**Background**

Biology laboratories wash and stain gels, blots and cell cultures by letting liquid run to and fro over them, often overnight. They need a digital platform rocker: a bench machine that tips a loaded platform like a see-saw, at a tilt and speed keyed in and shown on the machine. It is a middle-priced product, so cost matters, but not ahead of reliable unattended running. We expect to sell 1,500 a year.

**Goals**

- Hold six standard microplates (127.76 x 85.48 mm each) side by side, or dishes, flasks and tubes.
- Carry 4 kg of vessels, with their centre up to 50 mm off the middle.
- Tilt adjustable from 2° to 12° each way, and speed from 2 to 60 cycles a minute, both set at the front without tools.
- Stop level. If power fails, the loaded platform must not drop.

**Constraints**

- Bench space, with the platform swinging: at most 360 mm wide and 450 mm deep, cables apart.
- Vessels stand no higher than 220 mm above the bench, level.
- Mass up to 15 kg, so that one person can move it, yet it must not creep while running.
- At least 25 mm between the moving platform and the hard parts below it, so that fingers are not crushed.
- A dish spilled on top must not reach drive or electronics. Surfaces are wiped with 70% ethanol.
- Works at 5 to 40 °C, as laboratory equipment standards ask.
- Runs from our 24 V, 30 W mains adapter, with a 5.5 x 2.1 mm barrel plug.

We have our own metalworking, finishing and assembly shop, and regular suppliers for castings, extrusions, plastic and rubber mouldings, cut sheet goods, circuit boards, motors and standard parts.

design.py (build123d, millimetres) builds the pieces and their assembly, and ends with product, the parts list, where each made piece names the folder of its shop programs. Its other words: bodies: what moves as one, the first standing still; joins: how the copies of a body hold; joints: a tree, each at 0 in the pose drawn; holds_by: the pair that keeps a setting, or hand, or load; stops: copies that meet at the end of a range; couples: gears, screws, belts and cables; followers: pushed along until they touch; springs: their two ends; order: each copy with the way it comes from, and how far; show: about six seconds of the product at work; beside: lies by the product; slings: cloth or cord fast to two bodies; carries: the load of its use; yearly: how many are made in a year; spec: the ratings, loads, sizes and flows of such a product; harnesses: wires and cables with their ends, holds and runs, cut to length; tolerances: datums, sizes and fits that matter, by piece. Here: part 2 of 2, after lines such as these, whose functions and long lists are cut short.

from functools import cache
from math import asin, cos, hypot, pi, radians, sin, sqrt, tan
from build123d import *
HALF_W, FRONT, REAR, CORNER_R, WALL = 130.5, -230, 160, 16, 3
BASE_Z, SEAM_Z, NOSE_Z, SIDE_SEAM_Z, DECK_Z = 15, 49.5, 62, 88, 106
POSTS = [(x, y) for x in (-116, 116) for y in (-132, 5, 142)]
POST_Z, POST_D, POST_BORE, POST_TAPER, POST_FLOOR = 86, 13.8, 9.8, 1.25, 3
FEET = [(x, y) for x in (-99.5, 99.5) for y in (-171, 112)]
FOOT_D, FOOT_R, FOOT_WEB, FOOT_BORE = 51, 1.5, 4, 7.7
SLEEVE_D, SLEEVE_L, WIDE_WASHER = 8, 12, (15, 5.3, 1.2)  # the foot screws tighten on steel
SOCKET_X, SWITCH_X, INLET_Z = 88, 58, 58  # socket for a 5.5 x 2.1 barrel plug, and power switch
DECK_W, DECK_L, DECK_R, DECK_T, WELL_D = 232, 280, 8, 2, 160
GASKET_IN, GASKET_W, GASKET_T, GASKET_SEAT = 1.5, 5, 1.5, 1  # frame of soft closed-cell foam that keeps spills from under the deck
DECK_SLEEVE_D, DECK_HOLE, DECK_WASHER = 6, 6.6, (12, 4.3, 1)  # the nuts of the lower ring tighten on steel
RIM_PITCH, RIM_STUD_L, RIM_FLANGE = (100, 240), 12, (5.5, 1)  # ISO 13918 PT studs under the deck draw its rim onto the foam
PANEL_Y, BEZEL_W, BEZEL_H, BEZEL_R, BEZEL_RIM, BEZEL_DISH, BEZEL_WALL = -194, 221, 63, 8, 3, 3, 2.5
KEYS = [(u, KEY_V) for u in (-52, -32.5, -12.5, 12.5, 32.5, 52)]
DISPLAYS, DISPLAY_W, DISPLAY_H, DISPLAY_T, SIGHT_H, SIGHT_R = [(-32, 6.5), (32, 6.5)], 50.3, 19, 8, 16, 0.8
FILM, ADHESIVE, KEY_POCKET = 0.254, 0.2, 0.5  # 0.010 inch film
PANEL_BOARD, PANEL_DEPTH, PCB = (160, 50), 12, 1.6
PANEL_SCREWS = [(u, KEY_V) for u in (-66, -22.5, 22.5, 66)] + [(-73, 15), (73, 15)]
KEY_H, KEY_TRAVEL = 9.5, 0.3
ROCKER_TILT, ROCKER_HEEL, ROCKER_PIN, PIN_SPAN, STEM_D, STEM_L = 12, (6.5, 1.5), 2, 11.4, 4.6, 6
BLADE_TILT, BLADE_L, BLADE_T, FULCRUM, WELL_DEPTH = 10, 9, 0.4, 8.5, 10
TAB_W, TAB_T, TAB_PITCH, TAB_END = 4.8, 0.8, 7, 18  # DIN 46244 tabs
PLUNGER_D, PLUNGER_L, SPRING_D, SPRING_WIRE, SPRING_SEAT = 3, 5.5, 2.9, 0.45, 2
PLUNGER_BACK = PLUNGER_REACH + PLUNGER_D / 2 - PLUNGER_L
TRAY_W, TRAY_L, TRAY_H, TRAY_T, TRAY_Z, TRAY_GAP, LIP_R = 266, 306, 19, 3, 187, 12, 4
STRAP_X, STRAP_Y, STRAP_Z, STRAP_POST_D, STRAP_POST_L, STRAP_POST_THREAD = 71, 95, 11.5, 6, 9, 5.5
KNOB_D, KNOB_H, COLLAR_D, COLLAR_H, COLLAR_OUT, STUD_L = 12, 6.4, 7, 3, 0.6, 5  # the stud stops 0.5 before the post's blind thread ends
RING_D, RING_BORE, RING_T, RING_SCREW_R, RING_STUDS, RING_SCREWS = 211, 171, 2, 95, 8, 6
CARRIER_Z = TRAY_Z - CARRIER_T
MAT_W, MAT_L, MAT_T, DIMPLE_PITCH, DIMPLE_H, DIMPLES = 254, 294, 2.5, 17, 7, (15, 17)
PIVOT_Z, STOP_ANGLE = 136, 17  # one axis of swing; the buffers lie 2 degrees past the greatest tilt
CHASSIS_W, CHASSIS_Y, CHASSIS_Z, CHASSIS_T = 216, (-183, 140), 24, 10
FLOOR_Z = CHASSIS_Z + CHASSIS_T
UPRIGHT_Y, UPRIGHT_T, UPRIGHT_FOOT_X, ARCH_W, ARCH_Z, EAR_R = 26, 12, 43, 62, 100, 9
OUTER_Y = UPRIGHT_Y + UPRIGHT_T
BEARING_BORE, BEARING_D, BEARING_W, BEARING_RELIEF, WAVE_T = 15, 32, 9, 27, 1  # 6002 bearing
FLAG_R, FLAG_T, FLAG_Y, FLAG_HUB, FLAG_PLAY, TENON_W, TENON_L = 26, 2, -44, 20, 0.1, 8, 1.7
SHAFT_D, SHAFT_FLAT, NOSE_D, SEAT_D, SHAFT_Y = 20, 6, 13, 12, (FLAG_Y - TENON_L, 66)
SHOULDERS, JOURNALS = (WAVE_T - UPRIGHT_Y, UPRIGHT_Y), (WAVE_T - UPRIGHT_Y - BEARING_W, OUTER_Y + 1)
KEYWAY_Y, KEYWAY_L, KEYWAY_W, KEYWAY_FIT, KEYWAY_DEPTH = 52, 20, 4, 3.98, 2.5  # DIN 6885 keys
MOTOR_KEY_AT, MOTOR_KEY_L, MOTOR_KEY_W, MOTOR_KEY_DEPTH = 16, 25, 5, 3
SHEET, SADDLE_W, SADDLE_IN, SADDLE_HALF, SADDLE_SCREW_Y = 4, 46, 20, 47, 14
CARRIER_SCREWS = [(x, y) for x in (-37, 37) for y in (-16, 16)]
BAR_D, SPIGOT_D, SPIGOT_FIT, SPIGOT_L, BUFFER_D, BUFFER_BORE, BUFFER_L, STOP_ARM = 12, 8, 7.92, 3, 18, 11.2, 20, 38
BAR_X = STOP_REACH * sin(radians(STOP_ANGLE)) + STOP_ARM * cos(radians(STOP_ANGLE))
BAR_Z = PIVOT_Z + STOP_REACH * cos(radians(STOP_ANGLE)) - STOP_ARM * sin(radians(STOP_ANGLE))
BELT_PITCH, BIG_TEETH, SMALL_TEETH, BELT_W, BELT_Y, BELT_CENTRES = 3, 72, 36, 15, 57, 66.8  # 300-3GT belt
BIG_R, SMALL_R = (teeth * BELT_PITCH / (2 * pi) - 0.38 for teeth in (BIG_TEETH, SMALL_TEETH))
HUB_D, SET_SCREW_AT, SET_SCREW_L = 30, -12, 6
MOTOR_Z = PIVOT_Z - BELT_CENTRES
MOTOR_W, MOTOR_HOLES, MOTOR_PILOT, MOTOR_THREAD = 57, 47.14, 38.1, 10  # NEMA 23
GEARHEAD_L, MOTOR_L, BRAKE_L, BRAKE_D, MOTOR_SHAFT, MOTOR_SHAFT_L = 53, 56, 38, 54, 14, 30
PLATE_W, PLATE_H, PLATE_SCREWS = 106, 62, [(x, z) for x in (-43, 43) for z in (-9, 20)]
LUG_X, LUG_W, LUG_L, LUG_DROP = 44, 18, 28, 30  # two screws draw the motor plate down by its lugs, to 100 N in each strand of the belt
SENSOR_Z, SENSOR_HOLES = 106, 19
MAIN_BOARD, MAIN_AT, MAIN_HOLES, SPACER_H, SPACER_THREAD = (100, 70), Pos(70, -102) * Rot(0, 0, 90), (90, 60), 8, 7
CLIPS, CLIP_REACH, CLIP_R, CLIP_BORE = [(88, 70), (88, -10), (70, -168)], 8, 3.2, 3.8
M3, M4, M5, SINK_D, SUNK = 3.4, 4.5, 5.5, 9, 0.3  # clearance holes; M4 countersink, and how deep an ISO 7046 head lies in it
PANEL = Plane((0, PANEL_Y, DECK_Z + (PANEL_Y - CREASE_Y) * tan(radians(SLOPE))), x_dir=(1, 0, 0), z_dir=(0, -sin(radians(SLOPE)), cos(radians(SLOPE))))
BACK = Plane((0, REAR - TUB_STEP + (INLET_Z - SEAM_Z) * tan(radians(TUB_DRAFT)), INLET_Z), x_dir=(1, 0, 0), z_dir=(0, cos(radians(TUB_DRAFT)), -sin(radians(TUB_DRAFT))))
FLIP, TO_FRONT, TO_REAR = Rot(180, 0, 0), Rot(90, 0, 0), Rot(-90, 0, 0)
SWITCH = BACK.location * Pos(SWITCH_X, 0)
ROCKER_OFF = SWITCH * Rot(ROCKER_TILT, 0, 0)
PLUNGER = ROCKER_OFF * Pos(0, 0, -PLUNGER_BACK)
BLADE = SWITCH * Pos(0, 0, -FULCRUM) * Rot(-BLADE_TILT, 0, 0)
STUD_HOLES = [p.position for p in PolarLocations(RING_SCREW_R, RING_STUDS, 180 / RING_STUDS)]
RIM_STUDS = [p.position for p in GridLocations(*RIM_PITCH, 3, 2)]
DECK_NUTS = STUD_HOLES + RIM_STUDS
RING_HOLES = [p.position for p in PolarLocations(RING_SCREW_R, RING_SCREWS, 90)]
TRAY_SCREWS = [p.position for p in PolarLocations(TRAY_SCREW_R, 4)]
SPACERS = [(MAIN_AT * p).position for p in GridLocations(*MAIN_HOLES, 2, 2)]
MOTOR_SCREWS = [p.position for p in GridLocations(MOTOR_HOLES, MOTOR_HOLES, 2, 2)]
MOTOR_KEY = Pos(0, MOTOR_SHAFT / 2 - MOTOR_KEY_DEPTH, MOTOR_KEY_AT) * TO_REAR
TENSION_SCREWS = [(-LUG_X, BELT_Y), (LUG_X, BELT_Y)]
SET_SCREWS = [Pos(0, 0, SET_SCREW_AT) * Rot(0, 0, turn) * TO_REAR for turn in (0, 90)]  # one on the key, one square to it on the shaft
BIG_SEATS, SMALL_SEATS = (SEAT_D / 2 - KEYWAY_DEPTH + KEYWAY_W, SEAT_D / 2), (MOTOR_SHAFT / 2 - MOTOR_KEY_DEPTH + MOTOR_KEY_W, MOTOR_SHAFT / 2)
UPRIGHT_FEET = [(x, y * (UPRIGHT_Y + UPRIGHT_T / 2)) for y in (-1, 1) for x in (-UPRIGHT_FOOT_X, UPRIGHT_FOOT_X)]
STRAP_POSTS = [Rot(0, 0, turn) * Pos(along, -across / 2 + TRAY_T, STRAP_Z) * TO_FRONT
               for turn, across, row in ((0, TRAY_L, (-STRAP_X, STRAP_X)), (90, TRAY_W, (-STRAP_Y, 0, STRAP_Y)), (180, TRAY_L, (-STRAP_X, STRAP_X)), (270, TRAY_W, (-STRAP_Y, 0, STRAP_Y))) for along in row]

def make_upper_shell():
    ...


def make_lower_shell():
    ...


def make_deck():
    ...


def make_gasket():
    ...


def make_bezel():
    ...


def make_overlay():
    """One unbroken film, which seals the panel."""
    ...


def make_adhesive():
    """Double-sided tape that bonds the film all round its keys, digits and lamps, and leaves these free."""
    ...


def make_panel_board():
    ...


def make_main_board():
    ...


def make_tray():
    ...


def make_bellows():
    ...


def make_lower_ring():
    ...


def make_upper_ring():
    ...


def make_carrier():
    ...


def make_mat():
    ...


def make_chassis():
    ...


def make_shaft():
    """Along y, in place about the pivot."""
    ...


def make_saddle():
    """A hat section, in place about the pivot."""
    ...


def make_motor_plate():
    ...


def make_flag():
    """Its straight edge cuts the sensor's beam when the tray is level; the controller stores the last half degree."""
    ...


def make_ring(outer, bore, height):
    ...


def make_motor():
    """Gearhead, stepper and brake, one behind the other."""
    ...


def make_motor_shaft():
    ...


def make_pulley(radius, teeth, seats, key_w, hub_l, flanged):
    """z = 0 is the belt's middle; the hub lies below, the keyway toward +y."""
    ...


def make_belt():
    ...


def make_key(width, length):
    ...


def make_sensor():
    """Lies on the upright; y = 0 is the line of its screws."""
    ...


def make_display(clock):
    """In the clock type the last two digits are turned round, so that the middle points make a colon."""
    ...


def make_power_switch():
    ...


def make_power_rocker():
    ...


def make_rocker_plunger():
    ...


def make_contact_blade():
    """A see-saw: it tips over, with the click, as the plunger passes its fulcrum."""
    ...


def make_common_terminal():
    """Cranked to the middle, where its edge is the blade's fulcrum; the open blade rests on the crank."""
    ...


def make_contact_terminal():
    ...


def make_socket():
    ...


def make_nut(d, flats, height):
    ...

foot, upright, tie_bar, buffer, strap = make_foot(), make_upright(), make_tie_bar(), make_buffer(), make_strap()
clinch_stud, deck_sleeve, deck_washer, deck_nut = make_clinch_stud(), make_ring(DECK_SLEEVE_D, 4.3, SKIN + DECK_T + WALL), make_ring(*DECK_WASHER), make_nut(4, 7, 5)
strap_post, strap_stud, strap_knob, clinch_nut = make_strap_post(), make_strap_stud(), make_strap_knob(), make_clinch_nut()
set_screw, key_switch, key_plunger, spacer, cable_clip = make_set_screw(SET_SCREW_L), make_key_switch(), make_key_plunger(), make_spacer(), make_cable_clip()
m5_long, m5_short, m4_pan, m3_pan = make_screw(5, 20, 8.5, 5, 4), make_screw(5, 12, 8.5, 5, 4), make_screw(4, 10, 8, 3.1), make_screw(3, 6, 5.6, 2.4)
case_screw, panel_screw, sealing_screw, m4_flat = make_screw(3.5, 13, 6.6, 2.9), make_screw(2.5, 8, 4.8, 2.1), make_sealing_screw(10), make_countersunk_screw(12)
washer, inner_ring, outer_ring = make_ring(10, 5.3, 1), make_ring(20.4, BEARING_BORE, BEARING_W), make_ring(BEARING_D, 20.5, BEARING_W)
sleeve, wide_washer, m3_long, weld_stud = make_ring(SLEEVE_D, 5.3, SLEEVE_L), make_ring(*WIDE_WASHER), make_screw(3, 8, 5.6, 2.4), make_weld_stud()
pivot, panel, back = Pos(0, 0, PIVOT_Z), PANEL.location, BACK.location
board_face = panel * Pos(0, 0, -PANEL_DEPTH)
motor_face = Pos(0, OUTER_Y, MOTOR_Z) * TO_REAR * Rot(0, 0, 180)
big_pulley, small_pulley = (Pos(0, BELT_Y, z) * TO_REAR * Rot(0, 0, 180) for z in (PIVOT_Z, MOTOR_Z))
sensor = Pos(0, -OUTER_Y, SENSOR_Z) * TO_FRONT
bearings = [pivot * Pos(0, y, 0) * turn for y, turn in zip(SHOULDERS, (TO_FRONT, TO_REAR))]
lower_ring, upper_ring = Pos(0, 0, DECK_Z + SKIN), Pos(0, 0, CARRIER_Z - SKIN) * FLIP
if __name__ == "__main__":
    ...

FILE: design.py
    strap_screws = [Pos(0, 0, TRAY_Z) * p * Pos(0, 0, STRAP_POST_L) for p in STRAP_POSTS]
    set_aside = Pos(0, FEET[1][1] + FOOT_D / 2 + 3 + MAT_W / 2)
    assembly = Compound(children=[
        Location() * make_lower_shell(),  # Lower shell-1
        Location() * make_upper_shell(),  # Upper shell-1
        *[Pos(x, y, POST_Z - POST_FLOOR) * FLIP * case_screw for x, y in POSTS],  # Case screw
        *[Pos(x, y) * foot for x, y in FEET],  # Foot
        *[Pos(x, y, CHASSIS_Z) * FLIP * sleeve for x, y in FEET],  # Foot sleeve
        *[Pos(x, y, CHASSIS_Z - SLEEVE_L) * FLIP * wide_washer for x, y in FEET],  # Foot washer
        *[Pos(x, y, CHASSIS_Z - SLEEVE_L - WIDE_WASHER[2]) * FLIP * m5_long for x, y in FEET],  # Foot screw
        Pos(0, 0, DECK_Z - DECK_T - GASKET_SEAT) * make_gasket(),  # Deck gasket-1
        Pos(0, 0, DECK_Z - DECK_T) * make_deck(),  # Deck-1
        *[Pos(p) * Pos(0, 0, DECK_Z - DECK_T) * weld_stud for p in RIM_STUDS],  # Weld stud
        panel * make_bezel(),  # Bezel-1
        panel * Pos(0, 0, -BEZEL_DISH) * make_adhesive(),  # Overlay adhesive-1
        panel * Pos(0, 0, ADHESIVE - BEZEL_DISH) * make_overlay(),  # Overlay-1
        board_face * Pos(0, 0, -PCB) * make_panel_board(),  # Panel board-1
        *[board_face * Pos(u, v, -PCB) * FLIP * panel_screw for u, v in PANEL_SCREWS],  # Panel screw
        board_face * Pos(DISPLAYS[0]) * make_display(clock=True),  # Time display-1
        board_face * Pos(DISPLAYS[1]) * make_display(clock=False),  # Display-1
        *[board_face * Pos(u, v) * key_switch for u, v in KEYS],  # Key switch
        *[board_face * Pos(u, v) * key_plunger for u, v in KEYS],  # Key plunger
        SWITCH * make_power_switch(),  # Power switch-1
        SWITCH * make_common_terminal(),  # Common terminal-1
        SWITCH * make_contact_terminal(),  # Contact terminal-1
        BLADE * make_contact_blade(),  # Contact blade-1
        PLUNGER * make_rocker_plunger(),  # Rocker plunger-1
        PLUNGER * make_ring(SPRING_D, SPRING_D - 2 * SPRING_WIRE, PLUNGER_BACK + SPRING_SEAT),  # Rocker spring-1
        ROCKER_OFF * make_power_rocker(),  # Power rocker-1
        back * Pos(SOCKET_X, 0) * make_socket(),  # DC socket-1
        back * Pos(SOCKET_X, 0, -WALL) * FLIP * make_nut(8, 13, 4),  # Socket nut-1
        Pos(0, 0, CHASSIS_Z) * make_chassis(),  # Chassis-1
        *[Pos(p) * Pos(0, 0, FLOOR_Z) * spacer for p in SPACERS],  # Spacer
        MAIN_AT * Pos(0, 0, FLOOR_Z + SPACER_H) * make_main_board(),  # Main board-1
        *[Pos(p) * Pos(0, 0, FLOOR_Z + SPACER_H + PCB) * m3_pan for p in SPACERS],  # Board screw
        *[Pos(x, y, FLOOR_Z) * cable_clip for x, y in CLIPS],  # Cable clip
        *[Pos(x, y, FLOOR_Z + 2) * m4_pan for x, y in CLIPS],  # Clip screw
        *[Rot(0, 0, turn) * Pos(0, UPRIGHT_Y, 0) * TO_FRONT * upright for turn in (180, 0)],  # Upright
        *[Pos(x, y, CHASSIS_Z) * FLIP * m5_long for x, y in UPRIGHT_FEET],  # Upright screw, thread lock
        *[Pos(x, 0, BAR_Z) * TO_FRONT * tie_bar for x in (-BAR_X, BAR_X)],  # Tie bar
        *[Pos(x, 0, BAR_Z) * TO_FRONT * buffer for x in (-BAR_X, BAR_X)],  # Buffer
        *[Rot(0, 0, turn) * Pos(x, OUTER_Y, BAR_Z) * TO_REAR * m5_long for turn in (180, 0) for x in (-BAR_X, BAR_X)],  # Tie screw, thread lock
        pivot * make_shaft(),  # Rock shaft-1
        *[p * inner_ring for p in bearings],  # Bearing inner ring
        *[p * outer_ring for p in bearings],  # Bearing outer ring
        bearings[0] * Pos(0, 0, BEARING_W) * make_ring(BEARING_D - 0.5, BEARING_RELIEF - 0.5, WAVE_T),  # Wave washer-1
        pivot * make_saddle(),  # Saddle-1
        *[pivot * Pos(0, y, SHAFT_FLAT + SHEET) * m5_short for y in (-SADDLE_SCREW_Y, SADDLE_SCREW_Y)],  # Saddle screw, thread lock
        pivot * Pos(0, FLAG_Y, 0) * TO_FRONT * make_flag(),  # Level flag-1
        pivot * Pos(0, FLAG_Y - FLAG_T, 0) * TO_FRONT * wide_washer,  # Flag washer-1
        pivot * Pos(0, FLAG_Y - FLAG_T - WIDE_WASHER[2], 0) * TO_FRONT * m5_short,  # Flag screw, thread lock-1
        sensor * make_sensor(),  # Level sensor-1
        *[sensor * Pos(side * SENSOR_HOLES / 2, 0, 3) * m3_long for side in (-1, 1)],  # Sensor screw
        pivot * Pos(0, KEYWAY_Y, SEAT_D / 2 - KEYWAY_DEPTH) * make_key(KEYWAY_W, KEYWAY_L),  # Shaft key-1
        motor_face * MOTOR_KEY * make_key(MOTOR_KEY_W, MOTOR_KEY_L),  # Motor key-1
        big_pulley * make_pulley(BIG_R, BIG_TEETH, BIG_SEATS, KEYWAY_W, BELT_Y - BELT_W / 2 - 1 - JOURNALS[1], flanged=False),  # Large pulley-1
        small_pulley * make_pulley(SMALL_R, SMALL_TEETH, SMALL_SEATS, MOTOR_KEY_W, 7, flanged=True),  # Small pulley-1
        *[hub * p * Pos(0, 0, r + SET_SCREW_L) * set_screw for hub, seats in ((big_pulley, BIG_SEATS), (small_pulley, SMALL_SEATS)) for p, r in zip(SET_SCREWS, seats)],  # Set screw, thread lock
        big_pulley * make_belt(),  # Belt-1
        motor_face * make_motor(),  # Motor-1
        motor_face * make_motor_shaft(),  # Motor shaft-1
        motor_face * make_motor_plate(),  # Motor plate-1
        *[motor_face * Pos(p) * Pos(0, 0, SHEET) * m5_short for p in MOTOR_SCREWS],  # Motor screw, thread lock
        *[Pos(x, y, MOTOR_Z - LUG_DROP + SHEET) * m5_long for x, y in TENSION_SCREWS],  # Tension screw, thread lock
        *[motor_face * Pos(x, z, SHEET) * washer for x, z in PLATE_SCREWS],  # Plate washer
        *[motor_face * Pos(x, z, SHEET + 1) * m5_short for x, z in PLATE_SCREWS],  # Plate screw, thread lock
        Pos(0, 0, DECK_Z) * make_bellows(),  # Bellows-1
        lower_ring * make_lower_ring(),  # Lower ring-1
        *[lower_ring * Pos(p) * Pos(0, 0, RING_T) * FLIP * clinch_stud for p in STUD_HOLES],  # Clinch stud
        *[lower_ring * Pos(p) * FLIP * deck_sleeve for p in STUD_HOLES],  # Deck sleeve
        *[Pos(p) * Pos(0, 0, DECK_Z - DECK_T - WALL) * FLIP * deck_washer for p in DECK_NUTS],  # Deck washer
        *[Pos(p) * Pos(0, 0, DECK_Z - DECK_T - WALL - DECK_WASHER[2]) * FLIP * deck_nut for p in DECK_NUTS],  # Deck nut
        upper_ring * make_upper_ring(),  # Upper ring-1
        *[upper_ring * Pos(p) * Pos(0, 0, RING_T) * clinch_nut for p in RING_HOLES],  # Clinch nut
        Pos(0, 0, CARRIER_Z) * make_carrier(),  # Carrier-1
        *[Pos(x, y, TRAY_Z - SUNK) * sealing_screw for x, y in CARRIER_SCREWS],  # Carrier screw, thread lock
        *[Pos(p) * Pos(0, 0, TRAY_Z) * m4_flat for p in RING_HOLES],  # Ring screw, thread lock
        Pos(0, 0, TRAY_Z) * make_tray(),  # Tray-1
        *[Pos(p) * Pos(0, 0, TRAY_Z + TRAY_T - SUNK) * sealing_screw for p in TRAY_SCREWS],  # Tray screw, thread lock
        *[Pos(0, 0, TRAY_Z) * p * strap_post for p in STRAP_POSTS],  # Strap post
        *[p * strap_stud for p in strap_screws],  # Strap screw
        *[p * strap_knob for p in strap_screws],  # Strap knob
        set_aside * Rot(0, 0, 90) * make_mat(),  # Mat-1
        *[set_aside * p * Pos(DIMPLE_PITCH / 2, 0, MAT_T) * strap for p in GridLocations(0, DIMPLE_PITCH, 1, 6)],  # Strap
    ])


def copies(piece, last, first=1):
    return [f"{piece}-{n}" for n in range(first, last + 1)]


def made(material, finish, folder, **more):
    return {"folder": folder, "material": material, "finish": finish, **more}


def thread(male, d, pitch, start, end):
    return {"male": male, "d": d, "pitch": pitch, "from": start, "to": end}


def hub_threads(key_top, bore_r):
    return [thread(False, 4, 0.7, (p * Pos(0, 0, r)).position, (p * Pos(0, 0, HUB_D / 2)).position) for p, r in zip(SET_SCREWS, (key_top + 0.5, bore_r))]


def put(names, way=None, travel=40, **more):
    return {"put": [names] if isinstance(names, str) else names, **({"from": list(way), "travel": travel} if way else {}), **more}


TOP, BELOW, FORE, AFT, RIGHT, OUT = (0, 0, 1), (0, 0, -1), (0, -1, 0), (0, 1, 0), (1, 0, 0), PANEL.z_dir
GREY_COAT, TRAY_COAT = "#8b8c90 paint", "#d2d3d7 paint"
MOTOR = "NEMA 23 stepper motor, 1.2 N m, 2 A, with 10:1 planetary gearhead (15 arcmin, 400 N radial) and power-off brake (0.5 N m, 24 V, 3.5 W)"
TACT, ROCKER = "tactile switch 6 x 6 x 9.5, 1.6 N", "snap-in rocker switch 21 x 15, 6 A, 5 N"
KEY_NAMES = ["mode", "time up", "time down", "speed up", "speed down", "run stop"]
STRAP_SIDES = [(1, 2, FORE), (3, 5, RIGHT), (6, 7, AFT), (8, 10, (-1, 0, 0))]
on_back, on_panel = BACK.from_local_coords, PANEL.from_local_coords
clips = [{"by": f"Cable clip-{n}", "at": [x + CLIP_REACH, y, FLOOR_Z + CLIP_R], "along": FORE, "after": f"Clip screw-{n}"} for n, (x, y) in enumerate(CLIPS, 1)]

harnesses = [
    # the power leads are soldered to the socket on the bench, and get their housing once they are through wall and nut
    {"name": "Power", "after": "Power switch-1",
     "ends": {"jack": {"on": "DC socket-1", "by": "solder", "at": on_back((SOCKET_X, 0, -13)), "out": -BACK.z_dir, "row": [1, 0, 0], "pitch": 4},
              "switch": {"on": "Power switch-1", "by": "spade 4.8", "at": on_back((SWITCH_X, 0, -11)), "out": -BACK.z_dir, "row": BACK.y_dir, "pitch": TAB_PITCH},
              "main": {"board": "Main board-1", "ref": "J1", "fitted_in_place": True}},
     "holds": {"fork": {"at": [SOCKET_X, 100, 48], "along": FORE}, "clip 1": clips[0], "clip 2": clips[1]},
     "runs": [["jack", 50, "fork"], ["switch", 58, "fork"], ["fork", 36, "clip 1", 82, "clip 2", 90, "main"]],
     "wires": [["DC", "jack.1", "switch.1", "AWG20 red", 1.5], ["VIN", "switch.2", "main.1", "AWG20 red", 1.5], ["GND", "jack.2", "main.2", "AWG20 black", 1.5]]},
    {"name": "Motor", "after": "Board screw-1",
     "ends": {"motor": {"on": "Motor-1", "by": "lead", "at": [MOTOR_W / 2, OUTER_Y - GEARHEAD_L - MOTOR_L + 8, MOTOR_Z], "out": RIGHT, "row": AFT}, "main": {"board": "Main board-1", "ref": "J2"}},
     "runs": [{"via": ["motor", 75, "main"], "cover": "sleeve"}],
     "wires": [[net, f"motor.{n}", f"main.{n}", f"AWG22 {colour}", 1.05] for n, (net, colour) in enumerate((("B2", "blue"), ("B1", "red"), ("A1", "black"), ("A2", "green")), 1)]},
    {"name": "Brake", "after": "Board screw-1",
     "ends": {"brake": {"on": "Motor-1", "by": "lead", "at": [BRAKE_D / 2, OUTER_Y - GEARHEAD_L - MOTOR_L - 10, MOTOR_Z], "out": RIGHT, "row": AFT}, "main": {"board": "Main board-1", "ref": "J6"}},
     "runs": [["brake", 50, "main"]],
     "wires": [["+24V", "brake.1", "main.1", "AWG24 red", 0.15], ["BRAKE", "brake.2", "main.2", "AWG24 black", 0.15]]},
    {"name": "Sensor", "after": "Board screw-1",
     "ends": {"sensor": {"on": "Level sensor-1", "by": "lead", "at": [4.5, FLAG_Y - 3, SENSOR_Z - 4], "out": RIGHT, "row": AFT}, "main": {"board": "Main board-1", "ref": "J3"}},
     "runs": [["sensor", 145, [45, -55, 92], [48, -105, 86], "main"]],
     "wires": [[net, f"sensor.{n}", f"main.{n}", f"AWG26 {colour}", 0.03] for n, (net, colour) in enumerate((("+5V", "brown"), ("LEVEL", "black"), ("GND", "blue")), 1)]},
    {"name": "Panel", "after": "Power switch-1",
     "ends": {"main": {"board": "Main board-1", "ref": "J4"}, "panel": {"board": "Panel board-1", "ref": "J1"}},  # wired pin to pin, so either end fits either board
     "holds": {"clip": clips[2]},
     # a loop in the nose lets the cover be set down beside the base
     "runs": [{"via": ["main", 105, "clip", 280, [55, -200, 40], [-40, -200, 42], [-70, -170, 44], [-45, -135, 44], [-10, -140, 48], "panel"], "cover": "braid"}],
     "wires": [[net, f"main.{n}", f"panel.{n}", f"AWG26 {colour}", 0.2] for n, (net, colour) in
               enumerate((("+5V", "red"), ("GND", "black"), ("MOSI>DIN", "yellow"), ("SCK>CLK", "green"), ("LOAD", "blue"), ("KEYS", "white")), 1)]},
]

acts = [
    {"act": "lift", "mate": "bench", "grip": "Lower shell-1", "at": [HALF_W - 10, -30, BASE_Z], "by": ["weight"], "curve": [[0, 0], [1, 130], [100, 130]], "source": "worked"},
    {"act": "push in the plug", "mate": "barrel plug 5.5 x 2.1", "hold": "Lower shell-1", "at": on_back((SOCKET_X, 0, 2)), "by": ["contact spring of the bought socket"],
     "curve": [[0, 0], [4, 1], [6, 8], [9, 5], [9.5, 20]], "source": "estimate for such a socket"},
    {"act": "switch on", "joint": "power", "from": 0, "to": 2 * ROCKER_TILT, "grip": "Power rocker-1", "at": on_back((SWITCH_X, 5.5, 4.5)), "hold": "Lower shell-1",
     "by": ["Rocker spring-1", ["Rocker plunger-1", "Contact blade-1"]], "curve": [[0, 5], [9, 3.5], [12, 1.1], [15, -1.1], [23.5, -2.2], [24, 5]], "source": "worked"},
    {"act": "lay in the mat", "mate": "dimpled mat", "hold": "Tray-1", "at": [0, 0, TRAY_Z + TRAY_T], "by": ["weight"], "curve": [[0, 2.5], [20, 2.5]], "source": "worked"},
    {"act": "set down a plate", "mate": "SBS plate", "hold": "Tray-1", "at": [0, 0, TRAY_Z + TRAY_T], "by": ["weight"], "curve": [[0, 0.8], [30, 0.8]], "source": "worked"},
    {"act": "hook a strap across", "mate": "silicone strap", "hold": "Strap knob-4", "at": [TRAY_W / 2 + STRAP_POST_L, 0, TRAY_Z + STRAP_Z], "by": ["stretch of the silicone"],
     "curve": [[0, 0], [40, 4], [110, 9], [115, 10]], "source": "worked"},
    # the finger presses the plunger through the embossed film that lies on it
    {"act": "key press", "joint": "run stop", "from": 0, "to": KEY_TRAVEL, "grip": "Key plunger-6", "at": on_panel((*KEYS[-1], KEY_H - PANEL_DEPTH)), "hold": "Lower shell-1",
     "by": ["snap dome of the bought switch", "embossed film"], "curve": [[0, 0.3], [0.15, 2.6], [0.25, 2.4], [KEY_TRAVEL, 3.7]], "source": "worked"},
]

product = {
    "name": "Digital platform rocker",
    "yearly": 1500,
    "pieces": {
        "Lower shell": made("ABS", "#e6e6e3 plastic", "lower_shell"),
        "Upper shell": made("ABS", "#b4b5ba plastic", "upper_shell"),
        "Foot": made("rubber NR", "black rubber", "foot"),
        "Deck": made("steel DC01", GREY_COAT, "deck"),
        "Deck gasket": made("foam", "black rubber", "deck_gasket"),
        "Bezel": made("ABS", "#1f5fae plastic", "bezel"),
        "Overlay": made("PC", "clear", "overlay", flexible=True),
        "Overlay adhesive": made("PET", "#3f456e plastic", "overlay_adhesive"),
        "Panel board": made("FR4", "green", "panel_board"),
        "Main board": made("FR4", "green", "main_board"),
        "Chassis": made("mild steel S235", "zinc steel", "chassis"),
        "Upright": made("aluminium 6061-T6", "aluminium", "upright"),
        "Tie bar": made("free-cutting steel 11SMnPb30", "zinc steel", "tie_bar"),
        "Buffer": made("rubber NR", "black rubber", "buffer"),
        "Rock shaft": made("steel C45", "blackened steel", "rock_shaft"),
        "Saddle": made("steel DC01", "zinc steel", "saddle"),
        "Level flag": made("steel DC01", "zinc steel", "level_flag"),
        "Motor plate": made("steel DC01", "zinc steel", "motor_plate"),
        "Bellows": made("rubber CR", "#47484c rubber", "bellows"),
        "Lower ring": made("steel DC01", GREY_COAT, "lower_ring"),
        "Upper ring": made("steel DC01", GREY_COAT, "upper_ring"),
        "Carrier": made("aluminium 5052-H32", "aluminium", "carrier"),
        "Tray": made("aluminium 5052-H32", TRAY_COAT, "tray"),
        "Strap screw": made("brass C260", "brass", "strap_screw", threads=[thread(True, 4, 0.7, [0, 0, 0], [0, 0, -STUD_L])]),
        "Strap knob": made("PA6", "#f3f0e4 plastic", "strap_knob"),
        "Mat": made("rubber EPDM", "#474b55 rubber", "mat"),
        "Strap": made("silicone", "#e4e8ee rubber", "strap"),
        "Strap post": {"bought": "blind self-clinching standoff M4 x 9, body 6", "material": "steel", "finish": TRAY_COAT, "threads": [thread(False, 4, 0.7, [0, 0, STRAP_POST_L], [0, 0, STRAP_POST_L - STRAP_POST_THREAD])]},
        "Motor": {"bought": MOTOR, "material": "steel", "finish": "blackened steel", "grams": 2100, "threads": [thread(False, 5, 0.8, p, p - (0, 0, MOTOR_THREAD)) for p in MOTOR_SCREWS]},
        "Motor shaft": {"bought": MOTOR, "material": "steel", "finish": "steel"},
        "Large pulley": {"bought": "timing pulley 3GT, 72 teeth, bore 12 H7 with keyway", "material": "aluminium", "finish": "aluminium", "threads": hub_threads(*BIG_SEATS)},
        "Small pulley": {"bought": "timing pulley 3GT, 36 teeth, bore 14 H7 with keyway, flanged", "material": "aluminium", "finish": "aluminium", "threads": hub_threads(*SMALL_SEATS)},
        "Belt": {"bought": "toothed belt 300-3GT-15", "material": "rubber", "finish": "black rubber"},  # drawn without its teeth
        "Shaft key": {"bought": "parallel key DIN 6885 A 4 x 4 x 20", "material": "steel", "finish": "steel"},
        "Motor key": {"bought": "parallel key DIN 6885 A 5 x 5 x 25", "material": "steel", "finish": "steel"},
        "Bearing inner ring": {"bought": "BEARING 6002"},
        "Bearing outer ring": {"bought": "BEARING 6002"},  # the balls that tie it to the inner ring are left out
        "Wave washer": {"bought": "wave spring washer 31.5 x 26.5, free height 2.5", "material": "spring steel", "finish": "blackened steel"},  # drawn flat at its fitted height
        "Level sensor": {"bought": "slotted photo sensor, 5 mm gap, 5 V, open collector, with leads", "material": "PBT", "finish": "black plastic", "grams": 4},
        **{name: {"bought": f"LED display, four 14.2 mm digits{kind}, common cathode, 0.3 W", "material": "PC", "finish": "black plastic", "inside": "#b08a3c plastic", "grams": 8}
           for name, kind in (("Time display", " with colon"), ("Display", ""))},
        "Key switch": {"bought": TACT, "material": "PA6", "finish": "black plastic"},
        "Key plunger": {"bought": TACT, "material": "PA6", "finish": "black plastic"},
        "Power switch": {"bought": ROCKER, "material": "PA6", "finish": "black plastic"},
        "Power rocker": {"bought": ROCKER, "material": "PA6", "finish": "black plastic"},
        "Rocker plunger": {"bought": ROCKER, "material": "acetal (POM)", "finish": "white plastic"},
        "Rocker spring": {"bought": f"compression spring, wire {SPRING_WIRE}, outer {SPRING_D}, free length 6.8, 6 active coils, 4.7 N/mm", "material": "spring steel", "finish": "steel"},  # comes in the switch
        **{name: {"bought": ROCKER, "material": "brass", "finish": "brass"} for name in ("Contact blade", "Common terminal", "Contact terminal")},
        "DC socket": {"bought": "JACK 5.5x2.1"},
        "Socket nut": {"bought": "ISO4035 M8x1"},
        "Spacer": {"bought": "hex spacer M3 x 8, male-female", "material": "brass", "finish": "brass", "threads": [thread(True, 3, 0.5, [0, 0, 0], [0, 0, -6]), thread(False, 3, 0.5, [0, 0, SPACER_H], [0, 0, SPACER_H - 6])]},
        "Cable clip": {"bought": "nylon P-clip for a 3.5 mm bundle", "material": "PA6", "finish": "white plastic"},
        "Clinch nut": {"bought": "CLINCH M4", "finish": GREY_COAT},
        "Clinch stud": {"bought": "STUD M4x16", "finish": GREY_COAT},
        "Weld stud": {"bought": "weld stud ISO 13918 PT M4 x 12", "material": "steel", "finish": "steel", "threads": [thread(True, 4, 0.7, [0, 0, -RIM_FLANGE[1]], [0, 0, -RIM_STUD_L])]},
        "Deck sleeve": {"bought": "spacer sleeve 6 x 4.3 x 6.5", "material": "steel", "finish": "zinc steel"},
        "Deck washer": {"bought": "large washer DIN 9021, 4.3 x 12 x 1", "material": "steel", "finish": "zinc steel"},
        "Deck nut": {"bought": "ISO10511 M4"},
        "Set screw, thread lock": {"bought": "ISO4026 M4x6"},
        "Case screw": {"bought": "TAPPING 3.5x13"},
        "Panel screw": {"bought": "TAPPING 2.5x8"},
        "Ring screw, thread lock": {"bought": "ISO10642 M4x12", "finish": "stainless steel"},
        **{name: {"bought": "countersunk sealing screw M4 x 10, cross recess, O-ring under the head", "material": "stainless steel", "finish": "stainless steel", "threads": [thread(True, 4, 0.7, [0, 0, -2.2], [0, 0, -10])]}
           for name in ("Tray screw, thread lock", "Carrier screw, thread lock")},
        **{name: {"bought": "ISO4762 M5x20"} for name in ("Foot screw", "Upright screw, thread lock", "Tie screw, thread lock", "Tension screw, thread lock")},
        **{name: {"bought": "ISO4762 M5x12"} for name in ("Saddle screw, thread lock", "Flag screw, thread lock", "Plate screw, thread lock", "Motor screw, thread lock")},
        "Clip screw": {"bought": "ISO7045 M4x10"},
        "Board screw": {"bought": "ISO7045 M3x6"},
        "Sensor screw": {"bought": "ISO7045 M3x8"},
        "Plate washer": {"bought": "ISO7089 M5"},
        **{name: {"bought": "large washer DIN 9021, 5.3 x 15 x 1.2", "material": "steel", "finish": "zinc steel"} for name in ("Foot washer", "Flag washer")},
        "Foot sleeve": {"bought": "spacer sleeve 8 x 5.3 x 12", "material": "steel", "finish": "zinc steel"},
    },
    "bodies": {
        "frame": ["Chassis-1"],
        "platform": ["Rock shaft-1", "Saddle-1", "Carrier-1", "Tray-1", "Upper ring-1", "Level flag-1", "Flag washer-1", "Flag screw, thread lock-1", "Shaft key-1", "Large pulley-1", *copies("Set screw, thread lock", 2),
                     *copies("Bearing inner ring", 2), *copies("Saddle screw, thread lock", 2), *copies("Carrier screw, thread lock", 4), *copies("Ring screw, thread lock", RING_SCREWS), *copies("Clinch nut", RING_SCREWS),
                     *copies("Tray screw, thread lock", 4), *copies("Strap post", 10), *copies("Strap screw", 10), *copies("Strap knob", 10)],
        "rotor": ["Motor shaft-1", "Motor key-1", "Small pulley-1", *copies("Set screw, thread lock", 4, 3)],
        "rocker": ["Power rocker-1", "Rocker spring-1"],
        "plunger": ["Rocker plunger-1"],
        "blade": ["Contact blade-1"],
        **{f"{name} key": [plunger] for name, plunger in zip(KEY_NAMES, copies("Key plunger", 6))},
    },

    "joins": [
        ["Bezel-1", "Upper shell-1", "glue"], ["Overlay adhesive-1", "Bezel-1", "glue"], ["Overlay-1", "Overlay adhesive-1", "glue"], ["Power switch-1", "Lower shell-1", "snap"],
        *[[part, "Panel board-1", "solder"] for part in ["Time display-1", "Display-1", *copies("Key switch", 6)]],
        *[[part, "Rock shaft-1", "press"] for part in ["Shaft key-1", *copies("Bearing inner ring", 2)]],
        *[[f"Buffer-{n}", f"Tie bar-{n}", "press"] for n in (1, 2)],  # rubber sleeves, stretched over the bars
        *[[strap, "Mat-1", "rests"] for strap in copies("Strap", 6)],
        # capacitor-discharge stud welds, made before the deck is coated, leave its top unmarked; their locknuts take 0.5 N m
        *[[stud, "Deck-1", "weld"] for stud in copies("Weld stud", len(RIM_STUDS))],
        # studs, nuts and posts are clinched: pressed in until the sheet flows into their grooves, before it is coated
        *[[stud, "Lower ring-1", "press"] for stud in copies("Clinch stud", RING_STUDS)],
        *[[nut, "Upper ring-1", "press"] for nut in copies("Clinch nut", RING_SCREWS)],
        *[[post, "Tray-1", "press"] for post in copies("Strap post", 10)],
        *[[f"Strap knob-{n}", f"Strap screw-{n}", "overmould"] for n in range(1, 11)],
    ],
    "joints": [
        {"name": "rock", "type": "hinge", "on": "frame", "moves": "platform", "at": [0, 0, PIVOT_Z], "axis": AFT, "range": [-STOP_ANGLE, STOP_ANGLE]},
        # the gearhead's output; at rest and without power the motor's brake is on, and holds 10 N m at the tray
        {"name": "motor", "type": "hinge", "on": "frame", "moves": "rotor", "at": [0, OUTER_Y, MOTOR_Z], "axis": AFT,
         "range": [side * STOP_ANGLE * BIG_TEETH / SMALL_TEETH for side in (-1, 1)], "holds_by": ["Motor-1", "Motor shaft-1"]},
        {"name": "power", "type": "hinge", "on": "frame", "moves": "rocker", "at": SWITCH.position, "axis": [-1, 0, 0], "range": [0, 2 * ROCKER_TILT], "holds_by": ["Rocker plunger-1", "Contact blade-1"]},
        {"name": "plunger", "type": "slide", "on": "rocker", "moves": "plunger", "at": PLUNGER.position, "axis": Plane(PLUNGER).z_dir, "range": [0, 0.6]},
        {"name": "contact", "type": "hinge", "on": "frame", "moves": "blade", "at": BLADE.position, "axis": RIGHT, "range": [0, 2 * BLADE_TILT]},
        *[{"name": name, "type": "slide", "on": "frame", "moves": f"{name} key", "at": on_panel((*at, -BEZEL_DISH)), "axis": -OUT, "range": [0, KEY_TRAVEL]} for name, at in zip(KEY_NAMES, KEYS)],
    ],
    "stops": [*[{"joint": "rock", "at": side * STOP_ANGLE, "between": ["Saddle-1", buffer]} for side, buffer in ((-1, "Buffer-1"), (1, "Buffer-2"))],
              *[{"joint": "power", "at": at, "between": ["Power rocker-1", "Power switch-1"]} for at in (0, 2 * ROCKER_TILT)],
              *[{"joint": "contact", "at": at, "between": ["Contact blade-1", terminal]} for at, terminal in ((0, "Common terminal-1"), (2 * BLADE_TILT, "Contact terminal-1"))]],
    "followers": [{"joint": "plunger", "between": ["Rocker plunger-1", "Contact blade-1"], "toward": -1},
                  {"joint": "contact", "between": ["Contact blade-1", "Rocker plunger-1"], "toward": 1}],  # as at switching on; on the way back the plunger tips it open
    "springs": [{"copy": "Rocker spring-1", "from": ["plunger", PLUNGER.position], "to": ["rocker", (ROCKER_OFF * Pos(0, 0, SPRING_SEAT)).position]}],
    "couples": [{"follows": "rock", "drive": "motor", "between": ["Large pulley-1", "Small pulley-1"], "belt": "Belt-1"}],
    "slings": [["Bellows-1", "frame", "platform"]],
    "beside": ["Mat-1", *copies("Strap", 6)],
    "carries": [{"on": ["Tray-1"], "newtons": 45}],
    "tolerances": {
        # seat depths and shoulder lengths leave the wave washer 0.8 to 1.45 of room
        "Upright": {"general": "ISO 2768-mK", "datums": [[20, ARCH_Z + 10, 0], [UPRIGHT_FOOT_X + 6, FLOOR_Z, -UPRIGHT_T / 2]],
                    "features": [{"at": [0, PIVOT_Z, -BEARING_W / 2], "d": BEARING_D, "size": "H7", "position": 0.06, "ra": 1.6}, {"at": [BEARING_D / 2 - 1, PIVOT_Z, -BEARING_W], "place": 0.05},
                                 *[{"at": [x, BAR_Z, -SPIGOT_L / 2], "d": SPIGOT_D, "size": "H9", "position": 0.06} for x in (-BAR_X, BAR_X)]]},
        "Tie bar": {"general": "ISO 2768-mK", "datums": [[BAR_D / 2 - 1, 0, UPRIGHT_Y]],
                    "features": [{"at": [BAR_D / 2 - 1, 0, -UPRIGHT_Y], "place": 0.05}, *[{"at": [SPIGOT_FIT / 2, 0, side * (UPRIGHT_Y + 1)], "size": "h8"} for side in (-1, 1)]]},
        "Rock shaft": {"general": "ISO 2768-mK", "datums": [[SHAFT_D / 2 - 1, SHOULDERS[1], 0]], "features": [
            {"at": [SHAFT_D / 2 - 1, SHOULDERS[0], 0], "place": 0.05},
            *[{"at": [BEARING_BORE / 2, (y + end) / 2, 0], "size": [-0.003, 0.005], "ra": 0.8} for y, end in zip(SHOULDERS, JOURNALS)],  # 15 j5
            {"at": [SEAT_D / 2, KEYWAY_Y, 0], "size": [-0.003, 0.008], "ra": 0.8},  # 12 j6
            {"at": [0, KEYWAY_Y + KEYWAY_L / 2, SEAT_D / 2 - KEYWAY_DEPTH / 2], "size": [-0.022, 0.008]},  # keyway 4 P9
            {"at": [NOSE_D / 2, FLAG_Y + 1, 0], "size": "h9"}, *[{"at": [3, FLAG_Y - TENON_L / 2, side * TENON_W / 2], "place": 0.02} for side in (-1, 1)]]},
    },
    "harnesses": harnesses,
    # 24 V and 30 W are the rating of the mains adapter, which is left out; the rocker draws about 11 W, and rpm counts rocking cycles
    "spec": {"size": [292, 412, 206], "grams": 13500, "volts": 24, "watts": 30, "rpm": 70, "range_c": [5, 40], "meets": ["water", "ethanol"], "wetted": [],
             "mates": [["Motor plate-1", "NEMA 23"]],
             # 4.5 kg of vessels 80 off centre ask 6.2 N m at full tilt and speed; the motor runs at 1.04 A
             "work": [{"drive": "motor", "by": "motor", "out": "rock", "travel": 30, "newtons": 6200, "rated": 4900}],
             "loads": [{"on": "Tray-1", "newtons": 45, "way": BELOW, "at": [50, 0, TRAY_Z + TRAY_T]}, {"joint": "rock", "newton_metres": 6.2}],
             "acts": acts},
    "order": [
        put("Lower shell-1"),
        {"group": "drive", "steps": [
            put("Chassis-1"),
            {"group": "stand", "steps": [
                put("Upright-2"),
                {"group": "spindle", "steps": [put("Rock shaft-1"), put(["Bearing inner ring-1", "Bearing outer ring-1"], FORE), put(["Bearing inner ring-2", "Bearing outer ring-2"], AFT, 60)]},
                put("@spindle", FORE, 110),
                {"group": "left stop", "steps": [put("Tie bar-1"), put("Buffer-1", FORE, 50)]}, put("@left stop", FORE),
                {"group": "right stop", "steps": [put("Tie bar-2"), put("Buffer-2", FORE, 50)]}, put("@right stop", FORE),
                put("Wave washer-1", FORE), put("Upright-1", FORE), put(copies("Tie screw, thread lock", 2), FORE), put(copies("Tie screw, thread lock", 4, 3), AFT),
                put("Saddle-1", TOP, 60), put(copies("Saddle screw, thread lock", 2), TOP, 60),
                put("Level flag-1", FORE), put("Flag washer-1", FORE), put("Flag screw, thread lock-1", FORE), put("Level sensor-1", BELOW, 90), put(copies("Sensor screw", 2), FORE),
                put("Shaft key-1", TOP), put("Large pulley-1", AFT), put("Set screw, thread lock-1", TOP), put("Set screw, thread lock-2", RIGHT, 60)]},
            put("@stand", TOP), put(copies("Upright screw, thread lock", 4), BELOW),
            {"group": "motor unit", "steps": [put(["Motor-1", "Motor shaft-1"]), put("Motor key-1", TOP), put("Motor plate-1", AFT), put(copies("Motor screw, thread lock", 4), AFT),
                                              put("Small pulley-1", AFT), put("Set screw, thread lock-3", TOP), put("Set screw, thread lock-4", RIGHT, 60)]},
            # the endless belt is slipped over both pulleys while the motor unit is lifted, then drawn tight
            put("@motor unit", AFT, 260), put("Belt-1", in_place="wound"), put(copies("Tension screw, thread lock", 2), TOP), put(copies("Plate washer", 4), AFT), put(copies("Plate screw, thread lock", 4), AFT),
            put(copies("Spacer", 4), TOP), put("Main board-1", TOP), put(copies("Board screw", 4), TOP)]},
        put("@drive", TOP, 90), put(copies("Foot", 4), BELOW), put(copies("Foot sleeve", 4), BELOW), put(copies("Foot washer", 4), BELOW), put(copies("Foot screw", 4), BELOW),
        put("DC socket-1", BACK.z_dir), put("Socket nut-1", -BACK.z_dir, 20),
        # the switch comes assembled and greased from its maker
        {"group": "switch", "steps": [put(["Power switch-1", "Common terminal-1", "Contact terminal-1"]), put("Contact blade-1", BACK.z_dir),
                                      *[put(part, Plane(PLUNGER).z_dir) for part in ("Rocker plunger-1", "Rocker spring-1", "Power rocker-1")]]},
        put("@switch", BACK.z_dir),
        put(copies("Cable clip", len(CLIPS)), TOP), put(copies("Clip screw", len(CLIPS)), TOP),
        {"group": "cover", "steps": [
            put("Upper shell-1"), put("Bezel-1", OUT), put("Overlay adhesive-1", OUT), put("Overlay-1", OUT),
            {"group": "keypad", "steps": [put("Panel board-1"), put(["Time display-1", "Display-1"], OUT), *[put([f"Key switch-{n}", f"Key plunger-{n}"], OUT) for n in range(1, 7)]]},
            put("@keypad", -OUT), put(copies("Panel screw", 6), -OUT), put("Deck gasket-1", TOP),
            {"group": "deck", "steps": [put("Deck-1"), put(copies("Weld stud", len(RIM_STUDS)), BELOW)]}, put("@deck", TOP),
            {"group": "boot", "steps": [
                put("Bellows-1"),  # each flange is folded and tucked through its ring
                {"group": "lower ring", "steps": [put("Lower ring-1"), put(copies("Clinch stud", RING_STUDS), TOP)]}, put("@lower ring", BELOW),
                {"group": "upper ring", "steps": [put("Upper ring-1"), put(copies("Clinch nut", RING_SCREWS), BELOW)]}, put("@upper ring", TOP),
                put("Carrier-1", TOP), put(copies("Ring screw, thread lock", RING_SCREWS), TOP)]},
            put("@boot", TOP), put(copies("Deck sleeve", RING_STUDS), BELOW), *[put(copies(piece, len(DECK_NUTS)), BELOW) for piece in ("Deck washer", "Deck nut")]]},
        # the cover goes on and comes off with bellows and carrier, both seals shut
        put("@cover", TOP, 150), put(copies("Case screw", 6), BELOW, 100),
        put(copies("Carrier screw, thread lock", 4), TOP),
        {"group": "tray", "steps": [put("Tray-1"), *[put(copies("Strap post", last, first), -Vector(way), 15) for first, last, way in STRAP_SIDES]]},
        put("@tray", TOP), put(copies("Tray screw, thread lock", 4), TOP),
        # each knob is moulded over its screw, not pushed on
        *[step for first, last, way in STRAP_SIDES for n in range(first, last + 1)
          for step in ({"group": f"strap screw {n}", "steps": [put(f"Strap screw-{n}"), put(f"Strap knob-{n}", way)]}, put(f"@strap screw {n}", way))],
        put("Mat-1", AFT), put(copies("Strap", 6), TOP),
    ],
    "show": [{"move": {"power": 2 * ROCKER_TILT}, "seconds": 0.3}, {"light": True, "seconds": 0.3}, {"move": {"run stop": KEY_TRAVEL}, "seconds": 0.2}, {"move": {"run stop": 0}, "seconds": 0.2},
             *[{"move": {"motor": tilt * BIG_TEETH / SMALL_TEETH}, "seconds": seconds} for tilt, seconds in ((15, 0.7), (-15, 1.2), (15, 1.2), (-15, 1.2), (0, 0.7))]],
}
